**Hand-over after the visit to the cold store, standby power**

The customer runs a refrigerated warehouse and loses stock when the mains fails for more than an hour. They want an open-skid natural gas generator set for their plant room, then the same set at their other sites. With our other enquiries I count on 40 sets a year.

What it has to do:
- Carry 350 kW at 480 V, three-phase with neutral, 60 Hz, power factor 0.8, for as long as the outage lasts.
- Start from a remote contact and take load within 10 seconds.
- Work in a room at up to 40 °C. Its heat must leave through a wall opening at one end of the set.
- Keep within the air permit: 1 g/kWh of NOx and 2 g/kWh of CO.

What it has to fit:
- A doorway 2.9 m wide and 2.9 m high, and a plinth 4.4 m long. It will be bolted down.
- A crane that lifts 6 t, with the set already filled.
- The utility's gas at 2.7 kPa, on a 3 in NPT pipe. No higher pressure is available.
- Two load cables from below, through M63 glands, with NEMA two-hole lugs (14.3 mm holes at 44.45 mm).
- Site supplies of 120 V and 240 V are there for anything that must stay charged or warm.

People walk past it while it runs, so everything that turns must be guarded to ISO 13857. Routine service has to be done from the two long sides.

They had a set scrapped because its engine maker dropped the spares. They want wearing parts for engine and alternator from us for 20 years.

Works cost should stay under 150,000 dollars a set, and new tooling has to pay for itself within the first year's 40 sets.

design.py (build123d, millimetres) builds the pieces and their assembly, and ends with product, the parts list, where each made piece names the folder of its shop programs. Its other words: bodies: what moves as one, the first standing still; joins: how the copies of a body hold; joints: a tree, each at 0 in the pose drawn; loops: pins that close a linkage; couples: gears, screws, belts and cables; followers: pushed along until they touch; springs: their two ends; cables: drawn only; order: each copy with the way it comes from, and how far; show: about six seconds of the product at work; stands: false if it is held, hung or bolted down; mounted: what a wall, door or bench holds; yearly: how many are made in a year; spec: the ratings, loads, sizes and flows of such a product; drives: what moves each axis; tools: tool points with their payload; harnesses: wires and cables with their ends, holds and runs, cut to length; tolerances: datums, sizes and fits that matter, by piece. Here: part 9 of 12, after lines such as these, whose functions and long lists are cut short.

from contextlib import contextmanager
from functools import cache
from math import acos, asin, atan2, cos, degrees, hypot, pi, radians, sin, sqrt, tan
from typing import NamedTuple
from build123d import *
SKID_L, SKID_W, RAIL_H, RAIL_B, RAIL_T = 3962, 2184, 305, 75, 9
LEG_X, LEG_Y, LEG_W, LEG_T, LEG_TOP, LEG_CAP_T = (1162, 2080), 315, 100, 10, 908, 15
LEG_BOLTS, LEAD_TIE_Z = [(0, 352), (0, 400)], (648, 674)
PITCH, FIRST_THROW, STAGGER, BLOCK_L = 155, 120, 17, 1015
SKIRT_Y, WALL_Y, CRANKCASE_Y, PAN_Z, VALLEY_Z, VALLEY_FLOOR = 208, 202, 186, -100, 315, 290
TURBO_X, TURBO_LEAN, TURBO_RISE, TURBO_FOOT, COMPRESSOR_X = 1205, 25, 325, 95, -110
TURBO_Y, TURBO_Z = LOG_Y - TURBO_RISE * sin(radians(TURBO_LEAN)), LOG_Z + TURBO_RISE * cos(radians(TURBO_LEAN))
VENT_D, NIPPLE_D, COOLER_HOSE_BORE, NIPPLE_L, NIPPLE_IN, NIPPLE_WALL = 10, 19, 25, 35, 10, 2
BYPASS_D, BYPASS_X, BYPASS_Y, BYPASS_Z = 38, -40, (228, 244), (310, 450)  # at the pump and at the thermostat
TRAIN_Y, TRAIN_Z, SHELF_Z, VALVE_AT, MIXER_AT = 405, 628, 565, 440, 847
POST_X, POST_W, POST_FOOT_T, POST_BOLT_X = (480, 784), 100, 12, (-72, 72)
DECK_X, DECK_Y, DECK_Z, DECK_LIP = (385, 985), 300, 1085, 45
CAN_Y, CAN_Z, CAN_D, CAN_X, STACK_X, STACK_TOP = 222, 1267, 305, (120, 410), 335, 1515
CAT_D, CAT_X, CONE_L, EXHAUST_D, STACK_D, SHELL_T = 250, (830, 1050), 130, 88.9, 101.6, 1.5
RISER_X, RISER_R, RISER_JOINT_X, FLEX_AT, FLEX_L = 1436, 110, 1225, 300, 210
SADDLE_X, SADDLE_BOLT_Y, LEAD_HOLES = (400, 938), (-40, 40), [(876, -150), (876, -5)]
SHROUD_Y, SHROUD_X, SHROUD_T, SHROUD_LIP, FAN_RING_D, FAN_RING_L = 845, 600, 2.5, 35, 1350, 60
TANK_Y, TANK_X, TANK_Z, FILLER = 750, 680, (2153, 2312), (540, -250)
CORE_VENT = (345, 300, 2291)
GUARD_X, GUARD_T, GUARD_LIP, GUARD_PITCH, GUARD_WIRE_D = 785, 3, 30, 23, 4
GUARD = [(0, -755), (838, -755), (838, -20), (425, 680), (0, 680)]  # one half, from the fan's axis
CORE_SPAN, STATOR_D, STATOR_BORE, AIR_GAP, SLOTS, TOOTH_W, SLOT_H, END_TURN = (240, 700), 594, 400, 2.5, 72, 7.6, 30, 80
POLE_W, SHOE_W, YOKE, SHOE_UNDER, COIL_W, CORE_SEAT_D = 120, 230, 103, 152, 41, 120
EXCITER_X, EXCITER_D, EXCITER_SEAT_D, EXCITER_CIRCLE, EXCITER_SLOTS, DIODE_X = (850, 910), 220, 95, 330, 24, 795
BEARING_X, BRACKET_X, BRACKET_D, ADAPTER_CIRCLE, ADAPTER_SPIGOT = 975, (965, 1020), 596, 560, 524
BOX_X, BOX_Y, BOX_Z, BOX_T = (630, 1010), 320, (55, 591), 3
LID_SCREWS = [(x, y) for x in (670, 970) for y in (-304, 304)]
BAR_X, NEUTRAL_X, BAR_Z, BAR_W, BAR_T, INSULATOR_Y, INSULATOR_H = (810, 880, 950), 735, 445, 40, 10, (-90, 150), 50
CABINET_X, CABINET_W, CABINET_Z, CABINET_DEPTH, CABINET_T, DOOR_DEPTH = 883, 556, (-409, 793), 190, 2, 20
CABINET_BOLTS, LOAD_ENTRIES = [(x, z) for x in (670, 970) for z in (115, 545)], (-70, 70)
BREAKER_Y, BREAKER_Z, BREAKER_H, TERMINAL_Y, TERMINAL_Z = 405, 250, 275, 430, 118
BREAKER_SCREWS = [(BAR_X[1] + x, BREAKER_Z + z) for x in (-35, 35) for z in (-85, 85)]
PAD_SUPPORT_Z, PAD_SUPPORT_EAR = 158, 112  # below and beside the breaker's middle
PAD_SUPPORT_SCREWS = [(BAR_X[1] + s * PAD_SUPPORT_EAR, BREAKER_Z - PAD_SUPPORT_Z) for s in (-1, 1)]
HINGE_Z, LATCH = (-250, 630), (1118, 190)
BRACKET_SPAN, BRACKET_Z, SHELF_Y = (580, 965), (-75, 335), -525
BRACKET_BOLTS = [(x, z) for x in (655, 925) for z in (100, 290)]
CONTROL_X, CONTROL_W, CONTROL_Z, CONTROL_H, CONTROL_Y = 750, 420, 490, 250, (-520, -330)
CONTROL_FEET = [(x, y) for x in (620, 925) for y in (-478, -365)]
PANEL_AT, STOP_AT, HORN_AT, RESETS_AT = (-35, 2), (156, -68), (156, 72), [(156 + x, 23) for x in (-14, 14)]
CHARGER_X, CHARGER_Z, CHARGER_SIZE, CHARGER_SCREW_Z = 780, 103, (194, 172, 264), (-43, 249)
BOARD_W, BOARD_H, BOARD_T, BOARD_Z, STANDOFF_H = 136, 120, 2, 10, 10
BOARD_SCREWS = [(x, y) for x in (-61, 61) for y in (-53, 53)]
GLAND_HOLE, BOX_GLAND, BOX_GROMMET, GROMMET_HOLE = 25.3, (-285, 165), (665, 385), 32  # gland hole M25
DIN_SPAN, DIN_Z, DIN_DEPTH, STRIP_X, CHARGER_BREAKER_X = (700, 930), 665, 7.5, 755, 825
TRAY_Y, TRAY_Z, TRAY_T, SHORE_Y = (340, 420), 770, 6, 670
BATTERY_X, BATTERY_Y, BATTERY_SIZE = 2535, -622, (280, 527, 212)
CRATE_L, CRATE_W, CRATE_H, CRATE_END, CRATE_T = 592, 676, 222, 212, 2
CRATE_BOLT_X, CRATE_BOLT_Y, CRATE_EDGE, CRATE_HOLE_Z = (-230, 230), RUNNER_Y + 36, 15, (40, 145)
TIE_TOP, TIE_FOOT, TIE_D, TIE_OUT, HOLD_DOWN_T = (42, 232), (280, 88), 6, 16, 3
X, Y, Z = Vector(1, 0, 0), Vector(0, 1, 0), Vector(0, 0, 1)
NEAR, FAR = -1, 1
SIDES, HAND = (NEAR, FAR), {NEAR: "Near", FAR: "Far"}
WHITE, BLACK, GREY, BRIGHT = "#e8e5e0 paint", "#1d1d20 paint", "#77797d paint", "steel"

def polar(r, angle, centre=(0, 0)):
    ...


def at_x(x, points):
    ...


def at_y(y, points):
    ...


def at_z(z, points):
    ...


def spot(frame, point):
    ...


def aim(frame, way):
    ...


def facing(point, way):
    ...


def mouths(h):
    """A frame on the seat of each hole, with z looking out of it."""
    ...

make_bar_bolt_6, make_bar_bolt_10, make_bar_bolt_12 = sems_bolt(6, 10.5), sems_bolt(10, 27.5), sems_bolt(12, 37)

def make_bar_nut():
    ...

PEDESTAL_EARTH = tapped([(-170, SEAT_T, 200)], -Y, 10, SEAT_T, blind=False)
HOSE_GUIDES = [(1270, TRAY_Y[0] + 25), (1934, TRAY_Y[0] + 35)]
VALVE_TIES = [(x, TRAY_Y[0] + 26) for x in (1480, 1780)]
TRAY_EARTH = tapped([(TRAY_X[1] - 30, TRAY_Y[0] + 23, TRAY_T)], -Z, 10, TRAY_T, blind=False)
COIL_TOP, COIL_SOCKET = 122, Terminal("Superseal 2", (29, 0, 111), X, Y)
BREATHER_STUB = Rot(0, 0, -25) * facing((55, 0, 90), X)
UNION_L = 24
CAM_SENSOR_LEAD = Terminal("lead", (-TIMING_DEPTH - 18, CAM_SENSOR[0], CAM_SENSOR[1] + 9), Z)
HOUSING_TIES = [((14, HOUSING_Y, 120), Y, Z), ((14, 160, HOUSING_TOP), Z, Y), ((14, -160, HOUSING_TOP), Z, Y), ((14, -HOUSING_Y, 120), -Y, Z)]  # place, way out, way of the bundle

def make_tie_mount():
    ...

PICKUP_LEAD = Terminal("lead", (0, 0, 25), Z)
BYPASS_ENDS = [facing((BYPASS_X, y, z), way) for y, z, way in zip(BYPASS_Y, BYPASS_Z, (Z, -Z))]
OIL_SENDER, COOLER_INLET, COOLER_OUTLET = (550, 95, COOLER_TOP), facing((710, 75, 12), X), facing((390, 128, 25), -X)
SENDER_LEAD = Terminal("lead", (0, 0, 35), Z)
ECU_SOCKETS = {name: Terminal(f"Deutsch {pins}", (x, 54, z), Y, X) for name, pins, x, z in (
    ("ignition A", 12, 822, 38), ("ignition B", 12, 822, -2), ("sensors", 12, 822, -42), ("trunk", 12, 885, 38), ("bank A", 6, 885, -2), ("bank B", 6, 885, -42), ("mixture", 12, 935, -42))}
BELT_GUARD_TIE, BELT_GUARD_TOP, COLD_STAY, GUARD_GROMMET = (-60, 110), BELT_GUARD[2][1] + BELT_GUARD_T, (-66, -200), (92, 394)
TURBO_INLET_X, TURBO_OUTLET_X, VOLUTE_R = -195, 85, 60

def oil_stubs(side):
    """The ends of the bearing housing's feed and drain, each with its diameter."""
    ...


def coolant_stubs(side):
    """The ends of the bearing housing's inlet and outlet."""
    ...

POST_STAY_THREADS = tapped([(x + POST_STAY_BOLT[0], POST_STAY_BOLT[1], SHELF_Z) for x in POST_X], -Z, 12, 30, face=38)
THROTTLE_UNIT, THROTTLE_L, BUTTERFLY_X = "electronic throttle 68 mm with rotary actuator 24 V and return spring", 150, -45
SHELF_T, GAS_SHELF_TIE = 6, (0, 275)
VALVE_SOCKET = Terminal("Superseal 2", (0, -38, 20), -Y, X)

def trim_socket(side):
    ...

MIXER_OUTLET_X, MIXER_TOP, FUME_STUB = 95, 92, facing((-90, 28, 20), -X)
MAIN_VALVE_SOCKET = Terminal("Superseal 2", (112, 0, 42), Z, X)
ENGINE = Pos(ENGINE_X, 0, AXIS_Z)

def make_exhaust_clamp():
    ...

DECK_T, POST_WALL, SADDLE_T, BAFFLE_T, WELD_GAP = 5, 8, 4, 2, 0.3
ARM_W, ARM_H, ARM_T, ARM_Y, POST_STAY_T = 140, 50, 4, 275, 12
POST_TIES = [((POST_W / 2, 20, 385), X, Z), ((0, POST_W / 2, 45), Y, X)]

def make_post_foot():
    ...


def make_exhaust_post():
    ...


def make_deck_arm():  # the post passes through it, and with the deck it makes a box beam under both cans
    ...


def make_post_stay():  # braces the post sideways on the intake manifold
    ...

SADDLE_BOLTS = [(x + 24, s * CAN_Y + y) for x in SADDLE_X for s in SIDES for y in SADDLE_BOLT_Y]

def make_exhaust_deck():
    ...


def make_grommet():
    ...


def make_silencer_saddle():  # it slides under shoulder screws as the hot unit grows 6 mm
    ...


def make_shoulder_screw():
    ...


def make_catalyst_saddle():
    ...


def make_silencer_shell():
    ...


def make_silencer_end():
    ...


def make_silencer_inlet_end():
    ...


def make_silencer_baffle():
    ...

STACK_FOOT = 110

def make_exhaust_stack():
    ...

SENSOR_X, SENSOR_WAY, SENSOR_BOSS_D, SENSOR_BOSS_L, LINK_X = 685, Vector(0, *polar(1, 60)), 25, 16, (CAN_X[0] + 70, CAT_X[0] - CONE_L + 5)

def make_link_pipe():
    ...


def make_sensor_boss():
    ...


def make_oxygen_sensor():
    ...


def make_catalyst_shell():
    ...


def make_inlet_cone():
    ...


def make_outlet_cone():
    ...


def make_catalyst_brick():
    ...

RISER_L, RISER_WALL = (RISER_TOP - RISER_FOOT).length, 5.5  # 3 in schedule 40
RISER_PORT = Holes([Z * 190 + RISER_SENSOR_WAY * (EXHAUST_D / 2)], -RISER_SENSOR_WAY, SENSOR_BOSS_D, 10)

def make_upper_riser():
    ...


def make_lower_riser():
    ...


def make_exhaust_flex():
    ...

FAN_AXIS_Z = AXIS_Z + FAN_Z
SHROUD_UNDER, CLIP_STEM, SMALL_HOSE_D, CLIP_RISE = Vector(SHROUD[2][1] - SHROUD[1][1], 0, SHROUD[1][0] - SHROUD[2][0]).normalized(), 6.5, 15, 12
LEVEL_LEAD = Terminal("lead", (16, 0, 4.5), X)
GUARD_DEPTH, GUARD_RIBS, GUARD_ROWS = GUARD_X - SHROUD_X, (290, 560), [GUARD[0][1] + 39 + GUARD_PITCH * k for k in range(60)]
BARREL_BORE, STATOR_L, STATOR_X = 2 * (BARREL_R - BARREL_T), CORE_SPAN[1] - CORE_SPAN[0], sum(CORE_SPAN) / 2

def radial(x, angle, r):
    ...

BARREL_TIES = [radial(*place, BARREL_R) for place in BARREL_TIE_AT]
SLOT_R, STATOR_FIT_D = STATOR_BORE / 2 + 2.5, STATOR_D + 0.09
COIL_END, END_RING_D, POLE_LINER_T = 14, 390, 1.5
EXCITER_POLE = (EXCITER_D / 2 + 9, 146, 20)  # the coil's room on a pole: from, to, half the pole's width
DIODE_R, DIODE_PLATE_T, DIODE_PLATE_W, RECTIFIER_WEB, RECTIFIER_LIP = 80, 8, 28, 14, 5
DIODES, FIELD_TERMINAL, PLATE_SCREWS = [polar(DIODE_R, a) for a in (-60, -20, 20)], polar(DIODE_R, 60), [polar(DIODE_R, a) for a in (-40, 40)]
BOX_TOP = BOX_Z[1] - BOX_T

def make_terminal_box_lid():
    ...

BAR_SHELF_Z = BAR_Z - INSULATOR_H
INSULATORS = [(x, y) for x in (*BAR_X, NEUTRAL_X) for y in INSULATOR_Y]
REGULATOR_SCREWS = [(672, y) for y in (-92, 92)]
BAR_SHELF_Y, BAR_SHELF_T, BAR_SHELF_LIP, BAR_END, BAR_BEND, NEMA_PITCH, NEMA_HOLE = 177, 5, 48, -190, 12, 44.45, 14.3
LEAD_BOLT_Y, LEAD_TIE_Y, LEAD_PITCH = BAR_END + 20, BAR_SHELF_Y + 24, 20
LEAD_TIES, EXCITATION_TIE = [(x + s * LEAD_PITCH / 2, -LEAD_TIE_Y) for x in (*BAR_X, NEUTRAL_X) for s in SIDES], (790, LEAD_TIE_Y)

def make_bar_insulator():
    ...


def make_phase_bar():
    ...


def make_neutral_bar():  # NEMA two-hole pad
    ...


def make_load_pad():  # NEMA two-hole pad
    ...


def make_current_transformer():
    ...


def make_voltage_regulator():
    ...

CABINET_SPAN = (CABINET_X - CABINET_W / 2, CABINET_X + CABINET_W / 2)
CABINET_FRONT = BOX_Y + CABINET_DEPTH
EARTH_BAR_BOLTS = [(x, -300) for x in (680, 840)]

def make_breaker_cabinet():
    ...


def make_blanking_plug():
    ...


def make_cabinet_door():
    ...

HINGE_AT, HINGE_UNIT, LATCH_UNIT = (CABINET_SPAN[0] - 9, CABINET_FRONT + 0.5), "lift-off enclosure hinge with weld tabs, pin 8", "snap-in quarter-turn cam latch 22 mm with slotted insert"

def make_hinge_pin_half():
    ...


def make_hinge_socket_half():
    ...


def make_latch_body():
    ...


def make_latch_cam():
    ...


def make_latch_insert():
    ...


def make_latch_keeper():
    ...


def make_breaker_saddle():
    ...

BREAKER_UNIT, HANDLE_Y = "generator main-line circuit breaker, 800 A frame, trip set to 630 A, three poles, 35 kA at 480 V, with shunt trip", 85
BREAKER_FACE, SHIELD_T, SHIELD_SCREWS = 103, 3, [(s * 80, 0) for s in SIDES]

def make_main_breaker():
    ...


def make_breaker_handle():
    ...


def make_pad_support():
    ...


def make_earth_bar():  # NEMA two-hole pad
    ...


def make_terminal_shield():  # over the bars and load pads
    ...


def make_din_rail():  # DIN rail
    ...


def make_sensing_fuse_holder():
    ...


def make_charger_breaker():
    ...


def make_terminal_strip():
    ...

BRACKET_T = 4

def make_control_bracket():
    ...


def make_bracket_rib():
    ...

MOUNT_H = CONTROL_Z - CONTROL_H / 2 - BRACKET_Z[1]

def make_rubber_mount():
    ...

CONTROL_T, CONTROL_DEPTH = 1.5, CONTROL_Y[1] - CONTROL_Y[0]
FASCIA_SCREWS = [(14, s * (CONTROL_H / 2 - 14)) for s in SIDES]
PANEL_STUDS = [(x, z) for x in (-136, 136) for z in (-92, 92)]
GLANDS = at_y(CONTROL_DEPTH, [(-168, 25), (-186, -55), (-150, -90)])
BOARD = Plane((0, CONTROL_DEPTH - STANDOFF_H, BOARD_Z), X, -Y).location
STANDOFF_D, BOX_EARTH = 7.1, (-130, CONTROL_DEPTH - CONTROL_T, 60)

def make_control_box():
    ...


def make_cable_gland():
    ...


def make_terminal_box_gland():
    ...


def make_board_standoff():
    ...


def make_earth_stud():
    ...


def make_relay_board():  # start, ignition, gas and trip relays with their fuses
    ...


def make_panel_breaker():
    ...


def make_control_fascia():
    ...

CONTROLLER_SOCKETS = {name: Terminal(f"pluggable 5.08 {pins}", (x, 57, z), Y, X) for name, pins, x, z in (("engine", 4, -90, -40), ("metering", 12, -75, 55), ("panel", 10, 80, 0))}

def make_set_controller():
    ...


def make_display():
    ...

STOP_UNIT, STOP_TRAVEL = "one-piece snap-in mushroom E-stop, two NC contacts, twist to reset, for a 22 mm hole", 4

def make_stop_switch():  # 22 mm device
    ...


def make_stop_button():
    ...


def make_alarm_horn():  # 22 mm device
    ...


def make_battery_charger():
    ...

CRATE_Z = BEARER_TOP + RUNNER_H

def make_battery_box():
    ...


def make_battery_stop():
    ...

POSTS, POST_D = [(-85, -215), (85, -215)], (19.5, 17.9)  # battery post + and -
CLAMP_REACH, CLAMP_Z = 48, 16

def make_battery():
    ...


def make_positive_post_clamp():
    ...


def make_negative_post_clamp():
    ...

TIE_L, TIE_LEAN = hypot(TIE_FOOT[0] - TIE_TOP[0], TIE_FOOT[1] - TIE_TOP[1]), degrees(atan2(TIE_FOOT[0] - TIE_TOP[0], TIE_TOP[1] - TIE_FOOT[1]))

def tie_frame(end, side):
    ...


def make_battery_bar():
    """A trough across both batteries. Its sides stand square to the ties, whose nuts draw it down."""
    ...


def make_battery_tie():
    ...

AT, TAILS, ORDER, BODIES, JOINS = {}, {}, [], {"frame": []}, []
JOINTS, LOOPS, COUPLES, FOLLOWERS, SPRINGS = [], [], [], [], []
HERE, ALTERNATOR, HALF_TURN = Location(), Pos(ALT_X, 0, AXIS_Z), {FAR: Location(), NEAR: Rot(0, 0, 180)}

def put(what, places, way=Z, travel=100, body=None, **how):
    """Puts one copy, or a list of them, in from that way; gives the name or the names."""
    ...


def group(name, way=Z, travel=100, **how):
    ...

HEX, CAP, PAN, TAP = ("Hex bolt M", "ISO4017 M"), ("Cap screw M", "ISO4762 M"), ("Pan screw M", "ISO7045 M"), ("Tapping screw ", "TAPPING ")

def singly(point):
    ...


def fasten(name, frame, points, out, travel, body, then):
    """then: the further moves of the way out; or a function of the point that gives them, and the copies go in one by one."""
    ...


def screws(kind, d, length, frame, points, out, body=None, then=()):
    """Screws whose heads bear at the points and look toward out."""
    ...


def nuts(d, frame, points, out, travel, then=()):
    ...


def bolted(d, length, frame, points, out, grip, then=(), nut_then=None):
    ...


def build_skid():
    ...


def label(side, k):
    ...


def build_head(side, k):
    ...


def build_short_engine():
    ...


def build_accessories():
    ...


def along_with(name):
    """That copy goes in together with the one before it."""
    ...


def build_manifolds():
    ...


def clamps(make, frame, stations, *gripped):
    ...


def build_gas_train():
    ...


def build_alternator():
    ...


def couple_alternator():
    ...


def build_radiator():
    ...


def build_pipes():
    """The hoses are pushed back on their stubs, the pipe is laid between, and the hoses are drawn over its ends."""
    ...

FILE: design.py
def build_exhaust():
    with group("exhaust stand", Z, 700):
        deck = put(make_exhaust_deck, ENGINE * Pos(0, 0, DECK_Z))
        put(make_grommet, [ENGINE * Pos(x, y, DECK_Z - DECK_T) for x, y in LEAD_HOLES], Z, 15, snap=deck)
        for x in POST_X:
            arm = put(make_deck_arm, ENGINE * Pos(x, 0, DECK_Z - DECK_T), -Z, weld=deck)
            upright = put(make_exhaust_post, ENGINE * Pos(x, 0, VALLEY_Z + POST_FOOT_T), -Z, weld=[deck, arm])
            put(make_post_foot, ENGINE * Pos(x, 0, VALLEY_Z), -Z, weld=upright)
            put(make_post_stay, ENGINE * Pos(x, 0, SHELF_Z), Y, weld=upright)
        for x, (point, way, along) in ((POST_X[1], POST_TIES[0]), (POST_X[1], POST_TIES[1]), (POST_X[0], POST_TIES[1])):
            put(make_tie_mount, ENGINE * Pos(x, 0, VALLEY_Z + POST_FOOT_T) * Plane(point, along, way).location, way, 15)
    for dx in POST_BOLT_X:
        screws(HEX, 16, 35, ENGINE, [(x + dx, 0, VALLEY_Z + POST_FOOT_T) for x in POST_X], Z, then=lambda p: [Z * 400, X * dx / 3])
    screws(HEX, 12, 35, ENGINE * Pos(0, 0, POST_STAY_T), POST_STAY_THREADS.points, Z, then=lambda p: [Z * 200])
    for side in SIDES:
        can, tag = ENGINE * Pos(0, side * CAN_Y, CAN_Z), label(side, 0)[0]
        on_axis = lambda x, way=X: can * facing((x, 0, 0), way)
        with group("catalyst and silencer " + tag):
            shell = put(make_catalyst_shell, on_axis(CAT_X[0]))
            put(make_catalyst_brick, on_axis(CAT_X[0] + 20), X, 220, press=shell)
            inlet = put(make_inlet_cone, on_axis(CAT_X[1]), X, weld=shell)
            link = put(make_link_pipe, can, -X, weld=put(make_outlet_cone, on_axis(CAT_X[0], -X), -X, weld=shell))
            boss = can * facing(X * SENSOR_X + SENSOR_WAY * (STACK_D / 2 - 4), SENSOR_WAY)
            put(make_sensor_boss, boss, SENSOR_WAY, weld=link)
            with group("silencer " + tag, -X, 240):
                drum = put(make_silencer_shell, can)
                put(make_silencer_baffle, on_axis(CAN_X[0] + 110), -X, 120, weld=drum)
                put(make_silencer_end, on_axis(CAN_X[0] + 3), -X, weld=drum)
                put(make_silencer_inlet_end, on_axis(CAN_X[1] - 5), X, weld=[drum, link])
                put(make_exhaust_stack, can * Pos(STACK_X, 0, STACK_FOOT), weld=drum)
            for make, x, on in zip((make_silencer_saddle, make_catalyst_saddle), SADDLE_X, (drum, shell)):
                put(make, ENGINE * Pos(x, side * CAN_Y, DECK_Z), -Z, weld=on)
        put(make_oxygen_sensor, boss * Pos(0, 0, SENSOR_BOSS_L), SENSOR_WAY, 40)
        riser = ENGINE * Pos(RISER_X, side * CAN_Y, CAN_Z) * Rot(side * degrees(asin((TURBO_Y - CAN_Y) / RISER_L)), 0, 0)
        with group("riser " + tag, X):
            flex = put(make_exhaust_flex, riser * Pos(0, 0, -FLEX_AT - FLEX_L))
            upper = put(make_upper_riser, riser, aim(riser, Z), weld=flex)
            lower = put(make_lower_riser, riser * Pos(0, 0, -RISER_L), aim(riser, -Z), weld=flex)
            boss = AT["Lower riser"][-1] * mouths(RISER_PORT)[0] * Pos(0, 0, -RISER_WALL)
            put(make_sensor_boss, boss, aim(boss, Z), weld=lower)
            put(make_oxygen_sensor, boss * Pos(0, 0, SENSOR_BOSS_L), aim(boss, Z), 40)
        clamps(make_exhaust_clamp, riser * Plane((RISER_JOINT_X - RISER_X, 0, 0), -Y, X).location, [0], upper, inlet)
        clamps(make_exhaust_clamp, riser * Plane((TURBO_X + TURBO_OUTLET_X - RISER_X, 0, -RISER_L), Y, X).location, [0], lower, f"{HAND[side]} turbocharger-1")
    fasten(make_shoulder_screw, ENGINE, at_z(DECK_Z, SADDLE_BOLTS[:4]), Z, 16, None, singly)
    screws(HEX, 10, 16, ENGINE, at_z(DECK_Z + SADDLE_T, SADDLE_BOLTS[4:]), Z, then=singly)


def build_switchgear():
    a, back = ALTERNATOR, BOX_Y + CABINET_T
    door_face = CABINET_FRONT + 1 + DOOR_DEPTH
    with group("cabinet", Y):
        cabinet = put(make_breaker_cabinet, a)
        put(make_breaker_saddle, a, Y, 200, weld=cabinet)
        put(make_latch_keeper, a * Pos(CABINET_SPAN[1] - CABINET_T, door_face - 30, LATCH[1]), Y, weld=cabinet)
        put(make_hinge_pin_half, [a * Pos(*HINGE_AT, z) for z in HINGE_Z], -X, weld=cabinet)
        put(make_blanking_plug, [a * Pos(CABINET_X + x, BOX_Y + 100, CABINET_Z[0]) for x in LOAD_ENTRIES], -Z, snap=cabinet)
        put(make_earth_bar, a * Pos(0, back, 0), Y, 200)
        rail = put(make_din_rail, a * Pos(0, back + DIN_DEPTH, DIN_Z), Y, 200, weld=cabinet)
        for make, x in ((make_terminal_strip, STRIP_X), (make_charger_breaker, CHARGER_BREAKER_X), (make_sensing_fuse_holder, BAR_X[1])):
            put(make, AT["DIN rail"][0] * Pos(x, 0, 0), Y, 200, snap=rail)
        screws(HEX, 10, 16, a, at_y(BOX_Y, EARTH_BAR_BOLTS), -Y)
    bolted(10, 20, a, at_y(back, CABINET_BOLTS), Y, CABINET_T + BOX_T, then=lambda p: [-Z * 80] * (p.Z < BREAKER_Z), nut_then=lambda p: [Z * (300 - p.Z), -Y * 30])
    put(make_grommet, a * facing(at_y(BOX_Y - BOX_T, [BOX_GROMMET])[0], Y), Y, 15, snap="Far box side-1")
    breaker = a * Pos(BAR_X[1], BREAKER_Y, BREAKER_Z)
    put(make_main_breaker, breaker, Y, 120)
    along_with(put(make_breaker_handle, breaker * Pos(0, HANDLE_Y, 0) * Rot(-22, 0, 0), body="breaker handle"))
    JOINTS.append({"name": "breaker handle", "type": "hinge", "on": "frame", "moves": "breaker handle", "at": spot(breaker, (0, HANDLE_Y, 0)), "axis": X, "range": [0, 44], "holds_by": ["Main breaker-1", "Breaker handle-1"]})
    screws(CAP, 6, 40, a, at_y(BREAKER_Y + 32, BREAKER_SCREWS), Y)
    put(make_bar_insulator, [a * Pos(x, y, BAR_SHELF_Z) for x, y in INSULATORS], Z, 200)
    put(make_voltage_regulator, a * Pos(REGULATOR_SCREWS[0][0], 0, BAR_SHELF_Z), Z, 200)
    screws(HEX, 6, 12, a, at_z(BAR_SHELF_Z + 3, REGULATOR_SCREWS), Z)
    for k, x in enumerate(BAR_X):
        with group(f"phase {k + 1}", Y, 780):
            bar = put(make_phase_bar, a * Pos(x, 0, 0))
            put(make_current_transformer, a * Pos(x, 220 + 45 * (k % 2), BAR_Z + BAR_T / 2), -Y, 550, clamp=bar)
    put(make_neutral_bar, a * Pos(NEUTRAL_X, 0, BAR_Z), Y, 780)
    screws(HEX, 10, 25, a, at_z(BAR_Z + BAR_T, INSULATORS), Z)
    lugs = [(x, LEAD_BOLT_Y) for x in (*BAR_X, NEUTRAL_X)]
    fasten(make_bar_bolt_12, a, at_z(BAR_Z, lugs), -Z, 38, None, [-Y * 60, Z * 220])
    fasten(make_bar_nut, a, at_z(BAR_Z + BAR_T, lugs), Z, 150, None, [])
    put(make_pad_support, breaker * Pos(0, 0, -PAD_SUPPORT_Z), Y, 120)
    screws(CAP, 6, 16, a, at_y(BREAKER_Y + 8, PAD_SUPPORT_SCREWS), Y)
    put(make_load_pad, [a * Pos(x, TERMINAL_Y, BREAKER_Z - TERMINAL_Z) for x in BAR_X], Y)
    fasten(make_bar_bolt_10, a, [(x, TERMINAL_Y + BAR_T, BREAKER_Z + z) for x in BAR_X for z in (TERMINAL_Z, -TERMINAL_Z, -PAD_SUPPORT_Z)], Y, 30, None, [])
    put(make_terminal_shield, breaker * Pos(0, BREAKER_FACE, 0), Y)
    screws(CAP, 5, 10, breaker, at_y(BREAKER_FACE + SHIELD_T, SHIELD_SCREWS), Y)
    screws(HEX, 10, 16, AT["Alternator pedestal"][1], PEDESTAL_EARTH.points, Y)
    screws(HEX, 10, 16, AT["Cable tray"][0], TRAY_EARTH.points, Z)
    with group("cabinet door", path=[Z * 28, Y * 100], turn={"at": spot(a, (*HINGE_AT, 0)), "axis": Z, "angle": 90}):
        door = put(make_cabinet_door, a, body="cabinet door")
        put(make_hinge_socket_half, [a * Pos(*HINGE_AT, z) for z in HINGE_Z], -X, body="cabinet door", weld=door)
        latch = a * Pos(LATCH[0], door_face, LATCH[1])
        put(make_latch_body, latch * facing((0, 0, 0), Y), Y, 40, "cabinet door", snap=door)
        along_with(put(make_latch_insert, latch, body="door latch"))
        put(make_latch_cam, latch, -Y, 20, "door latch")
    JOINTS.append({"name": "cabinet door", "type": "hinge", "on": "frame", "moves": "cabinet door", "at": spot(a, (*HINGE_AT, 0)), "axis": Z, "range": [0, 170], "after": {"door latch": 90}, "lifts_off": True})
    JOINTS.append({"name": "door latch", "type": "hinge", "on": "cabinet door", "moves": "door latch", "at": latch.position, "axis": Y, "range": [0, 90], "holds_by": ["Latch body-1", "Latch insert-1"]})


def build_controls():
    a, face = ALTERNATOR, -BOX_Y - BRACKET_T
    for frame, ties, back in ((ENGINE * Pos(BLOCK_L, 0, 0), HOUSING_TIES, 330), (a, [(*tie, X) for tie in BARREL_TIES], 60)):
        for point, way, along in ties:
            put(make_tie_mount, frame * Plane(point, along, way).location, path=[way * 20, X * back])
    with group("control bracket", -Y):
        put(make_bracket_rib, a * Pos(BRACKET_SPAN[1], 0, 0), X, weld=put(make_control_bracket, a))
    bolted(8, 20, a, at_y(face, BRACKET_BOLTS), -Y, BRACKET_T + BOX_T, nut_then=[Z * 100, Y * 30])
    for wall, x, way in zip((1, 2), BOX_X, (X, -X)):
        put(make_terminal_box_gland, a * facing((x, *BOX_GLAND), way), -way, 20, snap=f"Terminal box end-{wall}")
    put(make_battery_charger, a * Pos(CHARGER_X, face, CHARGER_Z), -Y, 220)
    screws(HEX, 6, 12, a, [(CHARGER_X, face - 2, z) for z in CHARGER_SCREW_Z], -Y)
    put(make_rubber_mount, [a * Pos(x, y, BRACKET_Z[1]) for x, y in CONTROL_FEET])
    front = a * Pos(CONTROL_X, CONTROL_Y[0], CONTROL_Z)
    with group("control box", Z, 300):
        box = put(make_control_box, front)
        put(make_cable_gland, [front * facing(p, -Y) for p in GLANDS], Y, 20, snap=box)
        put(make_board_standoff, [front * BOARD * Pos(x, y, -STANDOFF_H) for x, y in BOARD_SCREWS], Y, 15, press=box)
        put(make_earth_stud, front * Plane(Vector(BOX_EARTH) + Y * CONTROL_T, X, -Y).location, Y, 20, press=box)
        put(make_relay_board, front * BOARD, -Y, CONTROL_DEPTH)
        screws(PAN, 4, 8, front * BOARD, at_z(BOARD_T, BOARD_SCREWS), Z)
        nuts(6, front, [BOX_EARTH], -Y, 20)
    screws(HEX, 6, 12, a, at_z(BRACKET_Z[1] + MOUNT_H + CONTROL_T, CONTROL_FEET), Z)
    put(make_terminal_box_lid, a * Pos(0, 0, BOX_TOP), Z, 220)
    screws(HEX, 6, 12, a, at_z(BOX_Z[1], LID_SCREWS), Z)
    panel = front * Pos(PANEL_AT[0], 0, PANEL_AT[1])
    stop, horn, *resets = (front * Plane(point, X, -Y).location for point in at_y(0, [STOP_AT, HORN_AT, *RESETS_AT]))
    with group("fascia", -Y):
        fascia = put(make_control_fascia, front)
        put(make_display, panel, -Y, 10, glue=put(make_set_controller, panel, -Y))
        screws(CAP, 5, 10, panel, at_y(CONTROL_T, PANEL_STUDS), Y)
        put(make_alarm_horn, horn, -Y, snap=fascia)
        put(make_panel_breaker, resets, Y, 20, snap=fascia)
        put(make_stop_switch, stop, -Y, snap=fascia)
        along_with(put(make_stop_button, stop, body="stop button"))
    JOINTS.append({"name": "stop button", "type": "slide", "on": "frame", "moves": "stop button", "at": stop.position, "axis": Y, "range": [0, STOP_TRAVEL], "holds_by": ["Stop switch-1", "Stop button-1"]})
    for s in SIDES:
        screws(TAP, 6.3, 16, front, at_x(s * (CONTROL_W / 2 + CONTROL_T), FASCIA_SCREWS), s * X)


def build_batteries():
    crate = Pos(BATTERY_X, BATTERY_Y, CRATE_Z)
    places = [crate * Pos(s * (BATTERY_SIZE[0] / 2 + 6), 0, CRATE_T) * HALF_TURN[-s] for s in SIDES]
    trays = put(make_battery_box, [crate * HALF_TURN[s] for s in SIDES], -Y, 700)
    for s, end in zip(SIDES, trays):
        put(make_battery_stop, crate * HALF_TURN[s] * Pos(0, BATTERY_SIZE[1] / 2 + 1, CRATE_T), Z, 240, weld=end)
    screws(HEX, 8, 16, crate, [(x, s * CRATE_BOLT_Y, CRATE_T) for x in CRATE_BOLT_X for s in SIDES], Z, then=lambda p: [Z * 250])
    for place, battery, angles in zip(places, put(make_battery, places, Z, 230, rests=trays), ((105, 70), (315, 0))):
        for make, post, angle in zip((make_positive_post_clamp, make_negative_post_clamp), POSTS, angles):
            put(make, place * Pos(*post, BATTERY_SIZE[2]) * Rot(0, 0, angle), Z, 30, clamp=battery)
    put(make_battery_bar, crate)
    for tie in (crate * tie_frame(end, side) for end in SIDES for side in SIDES):
        put(make_battery_tie, tie, aim(tie, X), 30)
        nuts(TIE_D, tie, [(-CRATE_T, 0, 0)], -X, 14, [aim(tie.inverse(), Z) * 160])
        nuts(TIE_D, tie, [(TIE_OUT, 0, TIE_L + HOLD_DOWN_T)], Z, 20)


build_skid()
with group("engine", Z, 900):
    build_short_engine()
    for bank_side in SIDES:
        for cylinder in range(6):
            build_head(bank_side, cylinder)
    build_accessories()
    build_manifolds()
screws(HEX, 16, 35, HERE, [(leg + x, s * y, LEG_TOP - LEG_CAP_T) for leg in LEG_X for s in SIDES for x, y in LEG_BOLTS], -Z, then=singly)
with group("alternator", X, 700):
    build_alternator()
couple_alternator()
build_radiator()
build_gas_train()
build_pipes()
build_exhaust()
build_switchgear()
build_controls()
build_batteries()


# ---------------------------------------------------------------- small hoses and wiring
def tip(name, k, reach=NIPPLE_L):
    return AT[name][k - 1] * Pos(0, 0, reach)


def tail(name, k, frame=Pos(0, 0, NIPPLE_L)):
    """A hose's end on a fitting; the frame's z looks along the hose."""
    frame = AT[name][k - 1] * frame
    return {"on": f"{name}-{k}", "by": "fitting", "at": list(frame.position), "out": list(aim(frame, Z))}


def free_end(point, way):
    return {"by": "open", "at": list(point), "out": list(Vector(way).normalized())}


def fork(point, way):
    return {"at": list(point), "along": list(Vector(way).normalized())}


def course(*via):
    """Ends and holds by name, each followed by the free length to the next and the points on the way."""
    return [v if isinstance(v, (str, int)) else list(v) for v in via]


def tied(copy, point, way):
    return {"tie": copy, **fork(point, way)}


def stuck(copy, point, way):
    """An adhesive tie base."""
    return {"by": "glue", "on": copy, **fork(point, way)}


def clipped(k):
    return {"by": f"Hose clip-{k}", **fork(tip("Hose clip", k, CLIP_RISE).position, aim(AT["Hose clip"][k - 1], X))}


def hose(name, kind, d, bore, first, last, *way, **holds):
    return {"name": name, "ends": {"a": first, "b": last}, "holds": holds, "runs": [course("a", *way, "b")], "cables": [{"kind": f"{kind} {d}x{bore}", "d": d, "from": "a", "to": "b"}]}


def formed_hose(d, finish, first, points, last):
    """Cured to its shape on a mandrel. The z of each end's frame looks along the hose."""
    points = [first.position, *map(Vector, points), last.position]
    ways = [aim(first, Z), *(((c - b).normalized() + (b - a).normalized()).normalized() for a, b, c in zip(points, points[1:], points[2:])), aim(last, -Z)]
    return {"d": d, "finish": finish, "through": [["frame", list(p), list(way)] for p, way in zip(points, ways)]}


def heater_hose(k, heater, port, length, *points):
    """From a jacket heater to the block's nipple k, rising all the way."""
    return hose(f"Heater hose {k}", "grey rubber hose", 27, NIPPLE_D, tail("Jacket heater", heater, port), tail("Hose nipple", k), length, *points)


def through_tray(guide):
    return [(*HOSE_GUIDES[guide], TRAY_Z + z) for z in (-40, 3, 50)]


def on_engine(side, *points):
    return [spot(ENGINE, (x, side * y, z)) for x, y, z in points]


RUBBER, BRAIDED, GUARD_EDGE_X = "black rubber hose", "white braided hose", SHROUD_X + 12
HEATER_OUTLET, HEATER_INLET, UNION_END = Pos(0, 0, 230), facing((0, 60, 35), Y), Pos(0, 0, UNION_L)
HOSES = [
    hose("Overflow", RUBBER, SMALL_HOSE_D, VENT_D, tail("Vent nipple", 6), free_end((425, -870, 265), (1, 0, 1.4)),
         535, (700, -250, 2335), (720, -270, 2250), (680, -330, 2130), "top", 469, "slope", 405, (GUARD_EDGE_X, -848, 1300), "edge", 551, "foot", 450, (565, -868, 450),
         top=clipped(3), slope=clipped(4), **{name: stuck("Near fan guard-1", (GUARD_EDGE_X, -GUARD[1][0] - 8, z), Z) for name, z in (("edge", 1200), ("foot", 650))}),
    hose("Radiator drain", RUBBER, SMALL_HOSE_D, VENT_D, tail("Drain cock", 1, facing((42, 0, 45), X)), free_end((590, SKID_W / 2, RAIL_H + 14), -Y),
         550, (500, -880, 415), (594, -780, 470), "near", 1002, "far", 635, near=clipped(1), far=clipped(2)),
    hose("Near vent", RUBBER, SMALL_HOSE_D, VENT_D, tail("Vent nipple", 3), tail("Vent nipple", 1), 1245, (800, -200, 2255), (860, -165, 2130), (1080, -195, 1900), (1350, -230, 1786), (1620, -244, 1755)),
    hose("Far vent", RUBBER, SMALL_HOSE_D, VENT_D, tail("Vent nipple", 4), tail("Vent nipple", 2), 1510, (795, 125, 2255), (802, 45, 2060), (815, 25, 1790), (1000, 90, 1720), (1300, 200, 1750), (1620, 244, 1755)),
    # air from the core's upper tank to the top tank
    hose("Core vent", RUBBER, SMALL_HOSE_D, VENT_D, tail("Radiator core", 1, facing(CORE_VENT, X)), tail("Vent nipple", 5), 40),
    # coolant, air and steam from the top of each elbow's jacket to its turbocharger's bearing housing, and on to the water rail
    *(hose(f"{HAND[s]} turbo coolant", BRAIDED, 11, 6, tail("Coolant union", k, UNION_END), tail(f"{HAND[s]} turbocharger", 1, coolant_stubs(s)[0]), 320, *on_engine(s, (1020, 482, 470), (1022, 482, 570))) for s, k in zip(SIDES, (1, 2))),
    *(hose(f"{HAND[s]} turbo return", BRAIDED, 11, 6, tail(f"{HAND[s]} turbocharger", 1, coolant_stubs(s)[1]), tail("Coolant union", k, UNION_END), length, *on_engine(s, *way))
      for s, k, length, way in ((NEAR, 3, 245, [(1050, 296, 645), (990, 260, 655)]), (FAR, 4, 280, [(1030, 260, 595), (992, 250, 655)]))),
    # oil from the main gallery to each turbocharger
    *(hose(f"{HAND[s]} oil feed", BRAIDED, 11, 6, tail("Oil union", k, UNION_END), tail(f"{HAND[s]} turbocharger", 1, oil_stubs(s)[0][0]), length, *on_engine(s, (1010, 8, 440), (1150, 60, 520))) for s, k, length in zip(SIDES, (1, 2), (530, 490))),
    # to and from the jacket heaters
    heater_hose(1, 1, HEATER_OUTLET, 815, (1110, -30, 725), (1085, -190, 770), (1075, -262, 900), (1072, -290, 1010), (1080, -360, 1105)),
    heater_hose(2, 1, HEATER_INLET, 935, (1190, 260, 455), (1260, 345, 570), *through_tray(0), (1262, 352, 990)),
    heater_hose(3, 2, HEATER_OUTLET, 1025, (2030, 0, 718), (1945, 160, 730), (1860, 270, 770), (1790, 310, 880), (1760, 385, 1070)),
    heater_hose(4, 2, HEATER_INLET, 1030, (2040, 160, 460), (1950, 330, 585), *through_tray(1), (1942, 372, 1000)),
]
FORMED_HOSES = [
    # coolant from the block to each exhaust manifold, and from each turbo elbow back to its water rail
    *(formed_hose(33, WHITE, TAILS["log feed", s], [], TAILS["log", s]) for s in SIDES),
    *(formed_hose(33, WHITE, TAILS["turbo elbow", s], on_engine(s, (1062, 290, 372)), TAILS["rail", s]) for s in SIDES),
    # coolant from the block through the oil cooler to the pump's suction pipe
    formed_hose(33, "black rubber", TAILS["cooler feed"], on_engine(FAR, (722, 283, 92), (750, 283, 52)), AT["Oil cooler"][0] * COOLER_INLET),
    formed_hose(33, "black rubber", AT["Oil cooler"][0] * COOLER_OUTLET, on_engine(FAR, (335, 375, 27), (270, 490, 36), (130, 556, 44)), tip("Cooler nipple", 1)),
    # the thermostat's bypass to the pump
    formed_hose(BYPASS_D + 10, "black rubber", ENGINE * BYPASS_ENDS[1], [], ENGINE * BYPASS_ENDS[0]),
    # from the top tank to the pump's suction pipe
    formed_hose(28, "black rubber", tip("Hose nipple", 7), [(640, 160, 2035), (645, 300, 2014), (670, 440, 1985), (750, 560, 1830), (850, 670, 1620), (930, 790, 1250), (945, 750, 1050)], tip("Hose nipple", 8)),
    # crankcase fumes to the near mixer's air side
    formed_hose(25, "black rubber", AT["Breather"][0] * BREATHER_STUB, on_engine(NEAR, (420, 88, 415), (590, 92, 450), (690, 100, 560), (692, 190, 640), (680, 300, 655)), AT["Near mixer"][0] * FUME_STUB),
    # oil from each turbocharger back to the crankcase
    *(formed_hose(25, "#7d2b38 rubber", AT[f"{HAND[s]} turbocharger"][0] * oil_stubs(s)[1][0], on_engine(s, (1130, 195, 372)), tip("Hose nipple", k)) for s, k in zip(SIDES, (5, 6))),
]


def coil(centre, radius, heading, start, turns):
    """Points of a cable's surplus, wound about a level axis with that heading."""
    frame = Pos(centre) * Rot(0, 0, heading)
    return [list(spot(frame, (2 * k, *polar(radius, start + 45 * k * turns / abs(turns))))) for k in range(round(8 * abs(turns)) + 1)]


def end(name, k, by, point, way, **more):
    frame = AT[name][k - 1]
    return {"on": f"{name}-{k}", "by": by, "at": list(spot(frame, point)), "out": list(aim(frame, way)), **more}


def post(sign, k):
    return end(f"{sign} post clamp", k, "screw", (CLAMP_REACH, 0, CLAMP_Z), X)


def wired(name, k, terminal, **more):
    if terminal.row:
        more["row"] = list(aim(AT[name][k - 1], terminal.row))
    if terminal.pitch:
        more["pitch"] = terminal.pitch
    return end(name, k, terminal.by, terminal.at, terminal.out, **more)


SCREW_PLUG = {"fitted_in_place": True, "keyed": "by coding pins"}


def on_controller(name):
    return wired("Set controller", 1, CONTROLLER_SOCKETS[name], **SCREW_PLUG)


def on_board(reference):
    return {"board": "Relay board-1", "ref": reference, **SCREW_PLUG}


TIE_MOUNTS = ("near sump", "far sump", "post", "rear post", "front post", "far side", "far top", "near top", "near side", "barrel 1", "barrel 2")


def ties(d, *names, beside=0):
    """Holds for a bundle of that diameter on the tie mounts named."""
    frames = {name: AT["Tie mount"][TIE_MOUNTS.index(name)] for name in names}
    return {name: tied(f"Tie mount-{TIE_MOUNTS.index(name) + 1}", spot(frame, (0, 0, 7.2 + d / 2)) + Z * beside, aim(frame, X)) for name, frame in frames.items()}


def gland(k, name="Cable gland"):
    return {"by": f"{name}-{k}", **fork(tip(name, k, -8).position, aim(AT[name][k - 1], Z))}


def loom(cover, *via):
    return {"via": course(*via), "cover": cover}


def run(first, length, last, points, cover):
    return loom(cover, first, length, *points, last)


def cores(first, last, size, *nets):
    """Wires between the pins of two ends, from those named onward. Each net is (name, colour, amps)."""
    (a, i), (b, j) = first.split("."), last.split(".")
    return [[net, f"{a}.{int(i) + k}", f"{b}.{int(j) + k}", f"{size} {colour}", amps] for k, (net, colour, amps) in enumerate(nets)]


def heavy_lead(name, net, wire, amps, first, way, last, **holds):
    via = [item for v in way for item in ((v, 0) if isinstance(v, str) else (list(v),))]
    return {"name": name, "ends": {"a": first, "b": last}, "holds": holds, "runs": [{"via": ["a", 0, *via, "b"], "dressed": True}], "wires": [[net, "a.1", "b.1", wire, amps]]}


def winding_lead(name, after, wire, amps, first, points, last):
    return {"name": name, "after": after, "ends": {"a": first, "b": last}, "runs": [{"via": ["a", 0, *map(list, points), "b"], "dressed": True}], "wires": [[name.upper(), "a.1", "b.1", wire, amps]]}


def beyond(lead, reach):
    return Vector(lead["at"]) + Vector(lead["out"]) * reach


def in_alternator(*points):
    return [list(spot(ALTERNATOR, point)) for point in points]


def field_end(k, side):
    return end("Field coil", k, "lead", (STATOR_L / 2 + COIL_END + COIL_W, side * 38, SHOE_UNDER - 17), X)


def exciter_end(k, side):
    return end("Exciter field coil", k, "lead", ((EXCITER_X[0] - EXCITER_X[1]) / 2 - 19, side * 10, EXCITER_POLE[1] - 8), -X)


def series_links(name, after, wire, amps, coil_end, count, reach):
    pairs = [(coil_end(k, NEAR), coil_end(k + 1, FAR)) for k in range(1, count)]
    return [winding_lead(f"{name} link {k}", after, wire, amps, a, [beyond(a, reach), beyond(b, reach)], b) for k, (a, b) in enumerate(pairs, 1)]

def rotor_leads():
    """Each phase of the exciter goes to a diode on either plate, and the plates feed the four poles in series."""
    leads, after, hub = [], "@exciter rotor", AT["Rectifier hub"][0]
    for name, side, pole in (("Rotating diode", FAR, "+"), ("Reverse diode", NEAR, "-")):
        for k, (y, z) in enumerate(DIODES, 1):
            out, tag = aim(hub, Vector(0, side * y, z).normalized()), tip(name, k, 21).position
            start = {"on": "Exciter rotor winding-1", "by": "lead", "at": in_alternator(X * (EXCITER_X[0] - 24) + out * 104)[0], "out": list(-X)}
            diode = {"on": f"{name}-{k}", "by": "solder", "at": list(tag + out * 2), "out": list(out)}
            leads.append(winding_lead(f"Exciter phase {k} {pole}", after, "6 mm2 silicone brown", 35, start, [tag + out * (104 - DIODE_R)], diode))
        lug = Vector(-DIODE_PLATE_T, side * FIELD_TERMINAL[0], FIELD_TERMINAL[1])
        plate = {"on": f"Diode plate-{1 if side == FAR else 2}", "by": "ring M6", "at": list(spot(hub, lug)), "out": list(aim(hub, Vector(0, lug.Y, lug.Z).normalized())), "row": list(-X)}
        leads.append(winding_lead(f"Field {pole}", after, "10 mm2 silicone red" if side == FAR else "10 mm2 silicone blue", 60, plate, [beyond(plate, 60)], field_end(4 if side == FAR else 1, -side)))
    return leads + series_links("Field", "Coil end ring-2", "10 mm2 silicone black", 60, field_end, 4, 24)


def shelf_tie(place, d):
    return {"tie": "Bar shelf-1", "at": in_alternator((*place, BAR_SHELF_Z - BAR_SHELF_LIP - d / 2))[0], "along": list(Y)}


def bar_lug(bar, size, hole, out, face, **more):
    return {"on": bar, "by": f"ring M{size}", "at": in_alternator(Vector(hole) + out * (size - 3))[0], "out": list(out), "row": list(face), **more}


def stator_lead(net, bar, bar_x, y, face):
    """Rises from the end turns through the barrel's window, is tied to the shelf, and ends under (-1) or on (1) its bar."""
    x, y, z, level, loop = bar_x + face * LEAD_PITCH / 2, y + face * LEAD_PITCH / 2, BAR_Z + BAR_T * (face > 0), BAR_SHELF_Z - BAR_SHELF_LIP - 8, -280 - 10 * face
    if net == "N":
        start, out, rise = (x + 14, y, sqrt((SLOT_R + SLOT_H + 8) ** 2 - y ** 2)), Z, [(x + 14, y, level)]
    else:
        start, out, turn = (CORE_SPAN[1] + END_TURN, y, sqrt((SLOT_R + SLOT_H / 2) ** 2 - y ** 2)), X, min(max(bar_x, 835), 925) + face * LEAD_PITCH / 2
        rise = [(turn, *start[1:]), (turn, y, level)]
    return {"name": f"Stator {net}{1 + (face > 0)}", "after": "@wound stator",
            "ends": {"coil": end("Stator winding", 1, "lead", start, out), "lug": bar_lug(bar, 12, (bar_x, LEAD_BOLT_Y, z), -Y, Z * face, after="Load pad-3")}, "holds": {"tie": shelf_tie((x, -LEAD_TIE_Y), 15.4)},
            "runs": [{"via": ["coil", 0, *in_alternator(*rise), "tie", 0, *in_alternator((x, loop, level), (bar_x, loop, z + 8 * face)), "lug"], "dressed": True}],
            "wires": [[net, "coil.1", "lug.1", f"95 mm2 silicone flex 600 V {'white' if net == 'N' else 'black'}", 301]]}


def regulator(y, **more):
    return end("Voltage regulator", 1, "spade 6.3", (0, y, 110), Z, row=[0, 1, 0], pitch=14, **more)


EXCITATION_WIRE = "1.5 mm2 silicone 600 V"
EXCITATION = {
    "name": "Excitation", "after": "Pilot stator-1",
    "ends": {"regulator": regulator(45, after="Load pad-3"), "pilot": end("Pilot stator", 1, "lead", *radial(BRACKET_X[1] + 20, 67.5, 90)), "first coil": exciter_end(1, FAR), "last coil": exciter_end(8, NEAR)},
    "holds": {"shelf": shelf_tie(EXCITATION_TIE, 8.4), "fork": {"at": in_alternator((805, 85, 275))[0], "along": list(Z)}},
    "runs": [run("pilot", 430, "fork", in_alternator((1040, 84, 203), (850, 90, 215)), "black sleeve"), ["first coil", 190, *in_alternator((808, 30, 160), (805, 75, 190)), "fork"], ["last coil", 190, *in_alternator((808, 95, 135)), "fork"],
             run("fork", 148, "shelf", in_alternator((795, 105, 330)), "black sleeve"), run("shelf", 520, "regulator", in_alternator((750, 240, 350), (672, 230, 450), (672, 180, 560), (672, 60, 565)), "black sleeve")],
    "wires": [["PILOT 1", "pilot.1", "regulator.1", f"{EXCITATION_WIRE} grey", 1.7], ["PILOT 2", "pilot.2", "regulator.2", f"{EXCITATION_WIRE} grey", 1.7],
              ["EXCITER +", "regulator.3", "first coil.1", f"{EXCITATION_WIRE} red", 3], ["EXCITER -", "regulator.4", "last coil.1", f"{EXCITATION_WIRE} blue", 3]]}
CONDUIT, CONDUIT_D, SLEEVE, BRAID = "white conduit 13", 17, "white sleeve", "black braid"
BANKS = {"A": NEAR, "B": FAR}


def coil_loom(tag, side):
    """Ends, holds, runs and wires along one bank. The loom is tied to each coil's head, where the next coil's lead leaves it."""
    ends, holds, runs, wires, behind = {}, {}, [], [], f"heads {tag}"
    for k in range(6, 0, -1):
        copy, name, hold = k + 6 * (side == FAR), f"coil {tag}{k}", f"head {tag}{k}"
        frame = AT["Ignition coil"][copy - 1]
        if k == 6:
            holds[behind] = fork(spot(frame, (96, 4, COIL_TOP)), X)
        ends[name] = wired("Ignition coil", copy, COIL_SOCKET, keyed="by the length of its lead")
        runs.append(loom(SLEEVE, behind, 50 if k == 6 else 114, name))
        if k > 1:
            holds[hold] = tied(f"Ignition coil-{copy}", spot(frame, (0, 0, COIL_TOP + 8 + 2 * sqrt(k - 1))), X)
            runs.append(loom(SLEEVE, behind, 99 if k == 6 else PITCH + 2, hold))
        wires += cores(f"ignition {tag}.{2 * k - 1}", name + ".1", "0.75 mm2", (f"COIL {tag}{k} +", "red", 0.3), (f"COIL {tag}{k} -", "green", 0.3))
        behind = hold
    return ends, holds, runs, wires


def tray_ties(places, z):
    return {f"tray {k}": tied("Cable tray-1", (x, y, TRAY_Z + z), X) for k, (x, y) in enumerate(places, 1)}


ENGINE_HARNESS = {
    "name": "Engine", "after": "@control box",
    "ends": {**{name: wired("Engine controller", 1, socket, keyed=key) for key, (name, socket) in zip("ABCDABE", ECU_SOCKETS.items())},
             "board": on_board("J2"), "controller": on_controller("engine"), "splice": {"by": "splice", **fork((2029, 60, 1347), Y)},
             "throttle": end("Throttle body", 1, "lead", (BUTTERFLY_X, 85, -31), -Z), "main valve": wired("Main gas valve", 1, MAIN_VALVE_SOCKET),
             "speed": wired("Speed pickup", 1, PICKUP_LEAD), "cam": {**wired("Timing cover", 1, CAM_SENSOR_LEAD), "on": "Cam sensor-1"},
             "oil": wired("Sender", 1, SENDER_LEAD), "coolant": wired("Sender", 2, SENDER_LEAD), "level": wired("Level switch", 1, LEVEL_LEAD),
             **{name: end("Oxygen sensor", k, "lead", (0, 0, 44), Z) for k, name in enumerate((f"{place} {tag}" for tag in BANKS for place in ("oxygen", "upstream")), 1)},
             "manifold": wired("Manifold sensor", 1, SENDER_LEAD),
             **{f"valve {tag}": wired("Gas valve coil", k, VALVE_SOCKET) for k, tag in enumerate(BANKS, 1)},
             **{f"trim {tag}": wired(f"{HAND[side]} regulator", 1, trim_socket(side)) for tag, side in BANKS.items()}},
    "holds": {**ties(22, "far side"), **ties(20, "far top"), **ties(CONDUIT_D, "near top", "near side"), **ties(CONDUIT_D, "barrel 1", "barrel 2", beside=9), **ties(8, "post"), **ties(13, "rear post"), **ties(11, "front post"),
              "gland": gland(2), "box": fork((2730, -375, 1482), (1, -0.8, 0.1)), "module": fork((1985, 325, 1095), (1, -0.3, 0.8)), "valley": fork((1660, 66, 1417), X), "vee": fork((1900, 64, 1415), X),
              "front": fork((1330, 85, 1420), X), "nose": fork((1075, 92, 1440), X), "belt guard": tied("Belt guard-1", spot(ENGINE, (*BELT_GUARD_TIE, BELT_GUARD_TOP + 3.4)), X), **tray_ties(VALVE_TIES, TRAY_T + 2.8),
              **{f"shelf {tag}": tied(f"Gas shelf-{k}", spot(AT["Gas shelf"][k - 1], (*GAS_SHELF_TIE, SHELF_T + 3.6)), Y) for k, tag in enumerate(BANKS, 3)},
              **{f"guard {k}": tied("Far face mesh-1", (GUARD_X - GUARD_T + GUARD_WIRE_D + 2.8, GUARD_RIBS[0], FAN_AXIS_Z + GUARD_ROWS[row] + GUARD_PITCH / 2), Z) for k, row in enumerate((44, 57), 1)},
              "tank": stuck("Top tank-1", (TANK_X + 2.8, 175, 2260), Z)},
    "runs": [loom(SLEEVE, "ignition A", 220, (1850, 345, 1085), "module"), loom(SLEEVE, "ignition B", 225, (1850, 345, 1043), "module"), loom(SLEEVE, "sensors", 245, (1850, 345, 1003), "module"),
             loom(SLEEVE, "trunk", 140, (1905, 330, 1075), "module"), loom(SLEEVE, "bank A", 145, (1905, 322, 1043), "module"), loom(SLEEVE, "bank B", 170, (1905, 322, 1008), "module"),
             loom(SLEEVE, "sensors", 415, (1790, 320, 1020), (1690, 310, 1160), (1580, 303, 1190), "oil"),
             loom(SLEEVE, "module", 91, "far side", 285, (2029, 296, 1275), "far top", 105, "splice", 230, "near top"), loom(SLEEVE, "splice", 290, (2029, -15, 1385), (2045, -25, 1430), (2072, -5, 1410), "speed"),
             loom(CONDUIT, "near top", 285, (2029, -296, 1276), "near side", 355, (2075, -326, 1092), (2200, -335, 1080), "barrel 1", 300, "barrel 2", 520, (2682, -305, 1155), (2692, -270, 1280), (2712, -245, 1420), "gland"),
             loom(BRAID, "gland", 58, "box", 220, (2800, -405, 1490), (2880, -412, 1498), "board"), loom(BRAID, "box", 310, (2800, -385, 1450), (2850, -365, 1490), (2800, -365, 1520), "controller"),
             loom(SLEEVE, "near top", 335, (2029, -330, 1350), (2020, -420, 1365), "heads A"), loom(SLEEVE, "far side", 295, (2035, 345, 1280), (2050, 400, 1355), "heads B"),
             loom(SLEEVE, "far top", 235, (2031, 95, 1372), (1995, 66, 1405), "vee", 120, "rear post", 130, "valley", 190, "front post", 160, "front", 220, (1200, 85, 1440), "throttle"),
             loom(SLEEVE, "front", 265, "nose", 265, (935, 93, 1415), "cam"), loom(SLEEVE, "vee", 370, (1852, 35, 1520), "post"),
             loom(SLEEVE, "post", 900, (1855, -66, 1920), (1876, -140, 2040), (1876, -150, 2130), (1790, -110, 2190), (1715, -95, 2330), (1690, -125, 2425), "oxygen A"),
             loom(SLEEVE, "post", 965, (1868, -40, 1936), (1876, -5, 2130), (1845, 10, 2230), (1720, 130, 2385), (1680, 250, 2440), "oxygen B"),
             loom(SLEEVE, "valley", 585, (1560, 45, 1470), (1547, -40, 1610), (1460, -150, 1630), "shelf A"), loom(SLEEVE, "valley", 500, (1560, 80, 1470), (1545, 110, 1610), (1485, 190, 1645), "shelf B"),
             loom(SLEEVE, "mixture", 175, (1940, 345, 1010), "module"), loom(SLEEVE, "front post", 260, (1395, 66, 1440), (1405, 45, 1520), "manifold"),
             loom(SLEEVE, "near top", 695, (2060, -105, 1375), (2235, -125, 1480), (2295, -215, 1720), "upstream A"), loom(SLEEVE, "far top", 840, (2060, 105, 1375), (2235, 125, 1480), (2318, 290, 1655), (2315, 415, 1695), (2310, 418, 1755), "upstream B"),
             *(loom(SLEEVE, f"shelf {tag}", 250, (1440, s * 330, 1660), (1440, s * 310, 1755), f"valve {tag}") for tag, s in BANKS.items()),
             *(loom(SLEEVE, f"shelf {tag}", 180, (1470, s * 310, 1632), (1515, s * 285, 1662), f"trim {tag}") for tag, s in BANKS.items()),
             loom(SLEEVE, "module", 455, (1950, 322, 1030), (1960, 320, 900), (1850, 345, 800), "tray 2", 303, "tray 1", 440, (1425, 400, 815), (1392, 560, 915), (1390, 660, 935), "main valve"),
             loom(SLEEVE, "nose", 155, (1012, 105, 1478), "belt guard", 410, (900, 135, 1530), (905, 200, 1680), (962, 240, 1720), "coolant"),
             loom(SLEEVE, "belt guard", 320, (830, 230, 1495), "guard 1", 324, "guard 2", 405, (775, 280, 2010), (695, 200, 2150), "tank", 300, (680, 160, 2330), (610, 20, 2318), "level")],
    "cables": [{"kind": "2x0.5 screened cable", "d": 5.5, "from": "trunk", "to": "controller", "cores": [["CAN H", "5", "1", "yellow", 0.1], ["CAN L", "6", "2", "green", 0.1]]},
               {"kind": "2x0.5 screened cable", "d": 5.5, "from": "sensors", "to": "speed", "cores": [["SPEED +", "1", "1", "white", 0.1], ["SPEED -", "2", "2", "black", 0.1]]}],
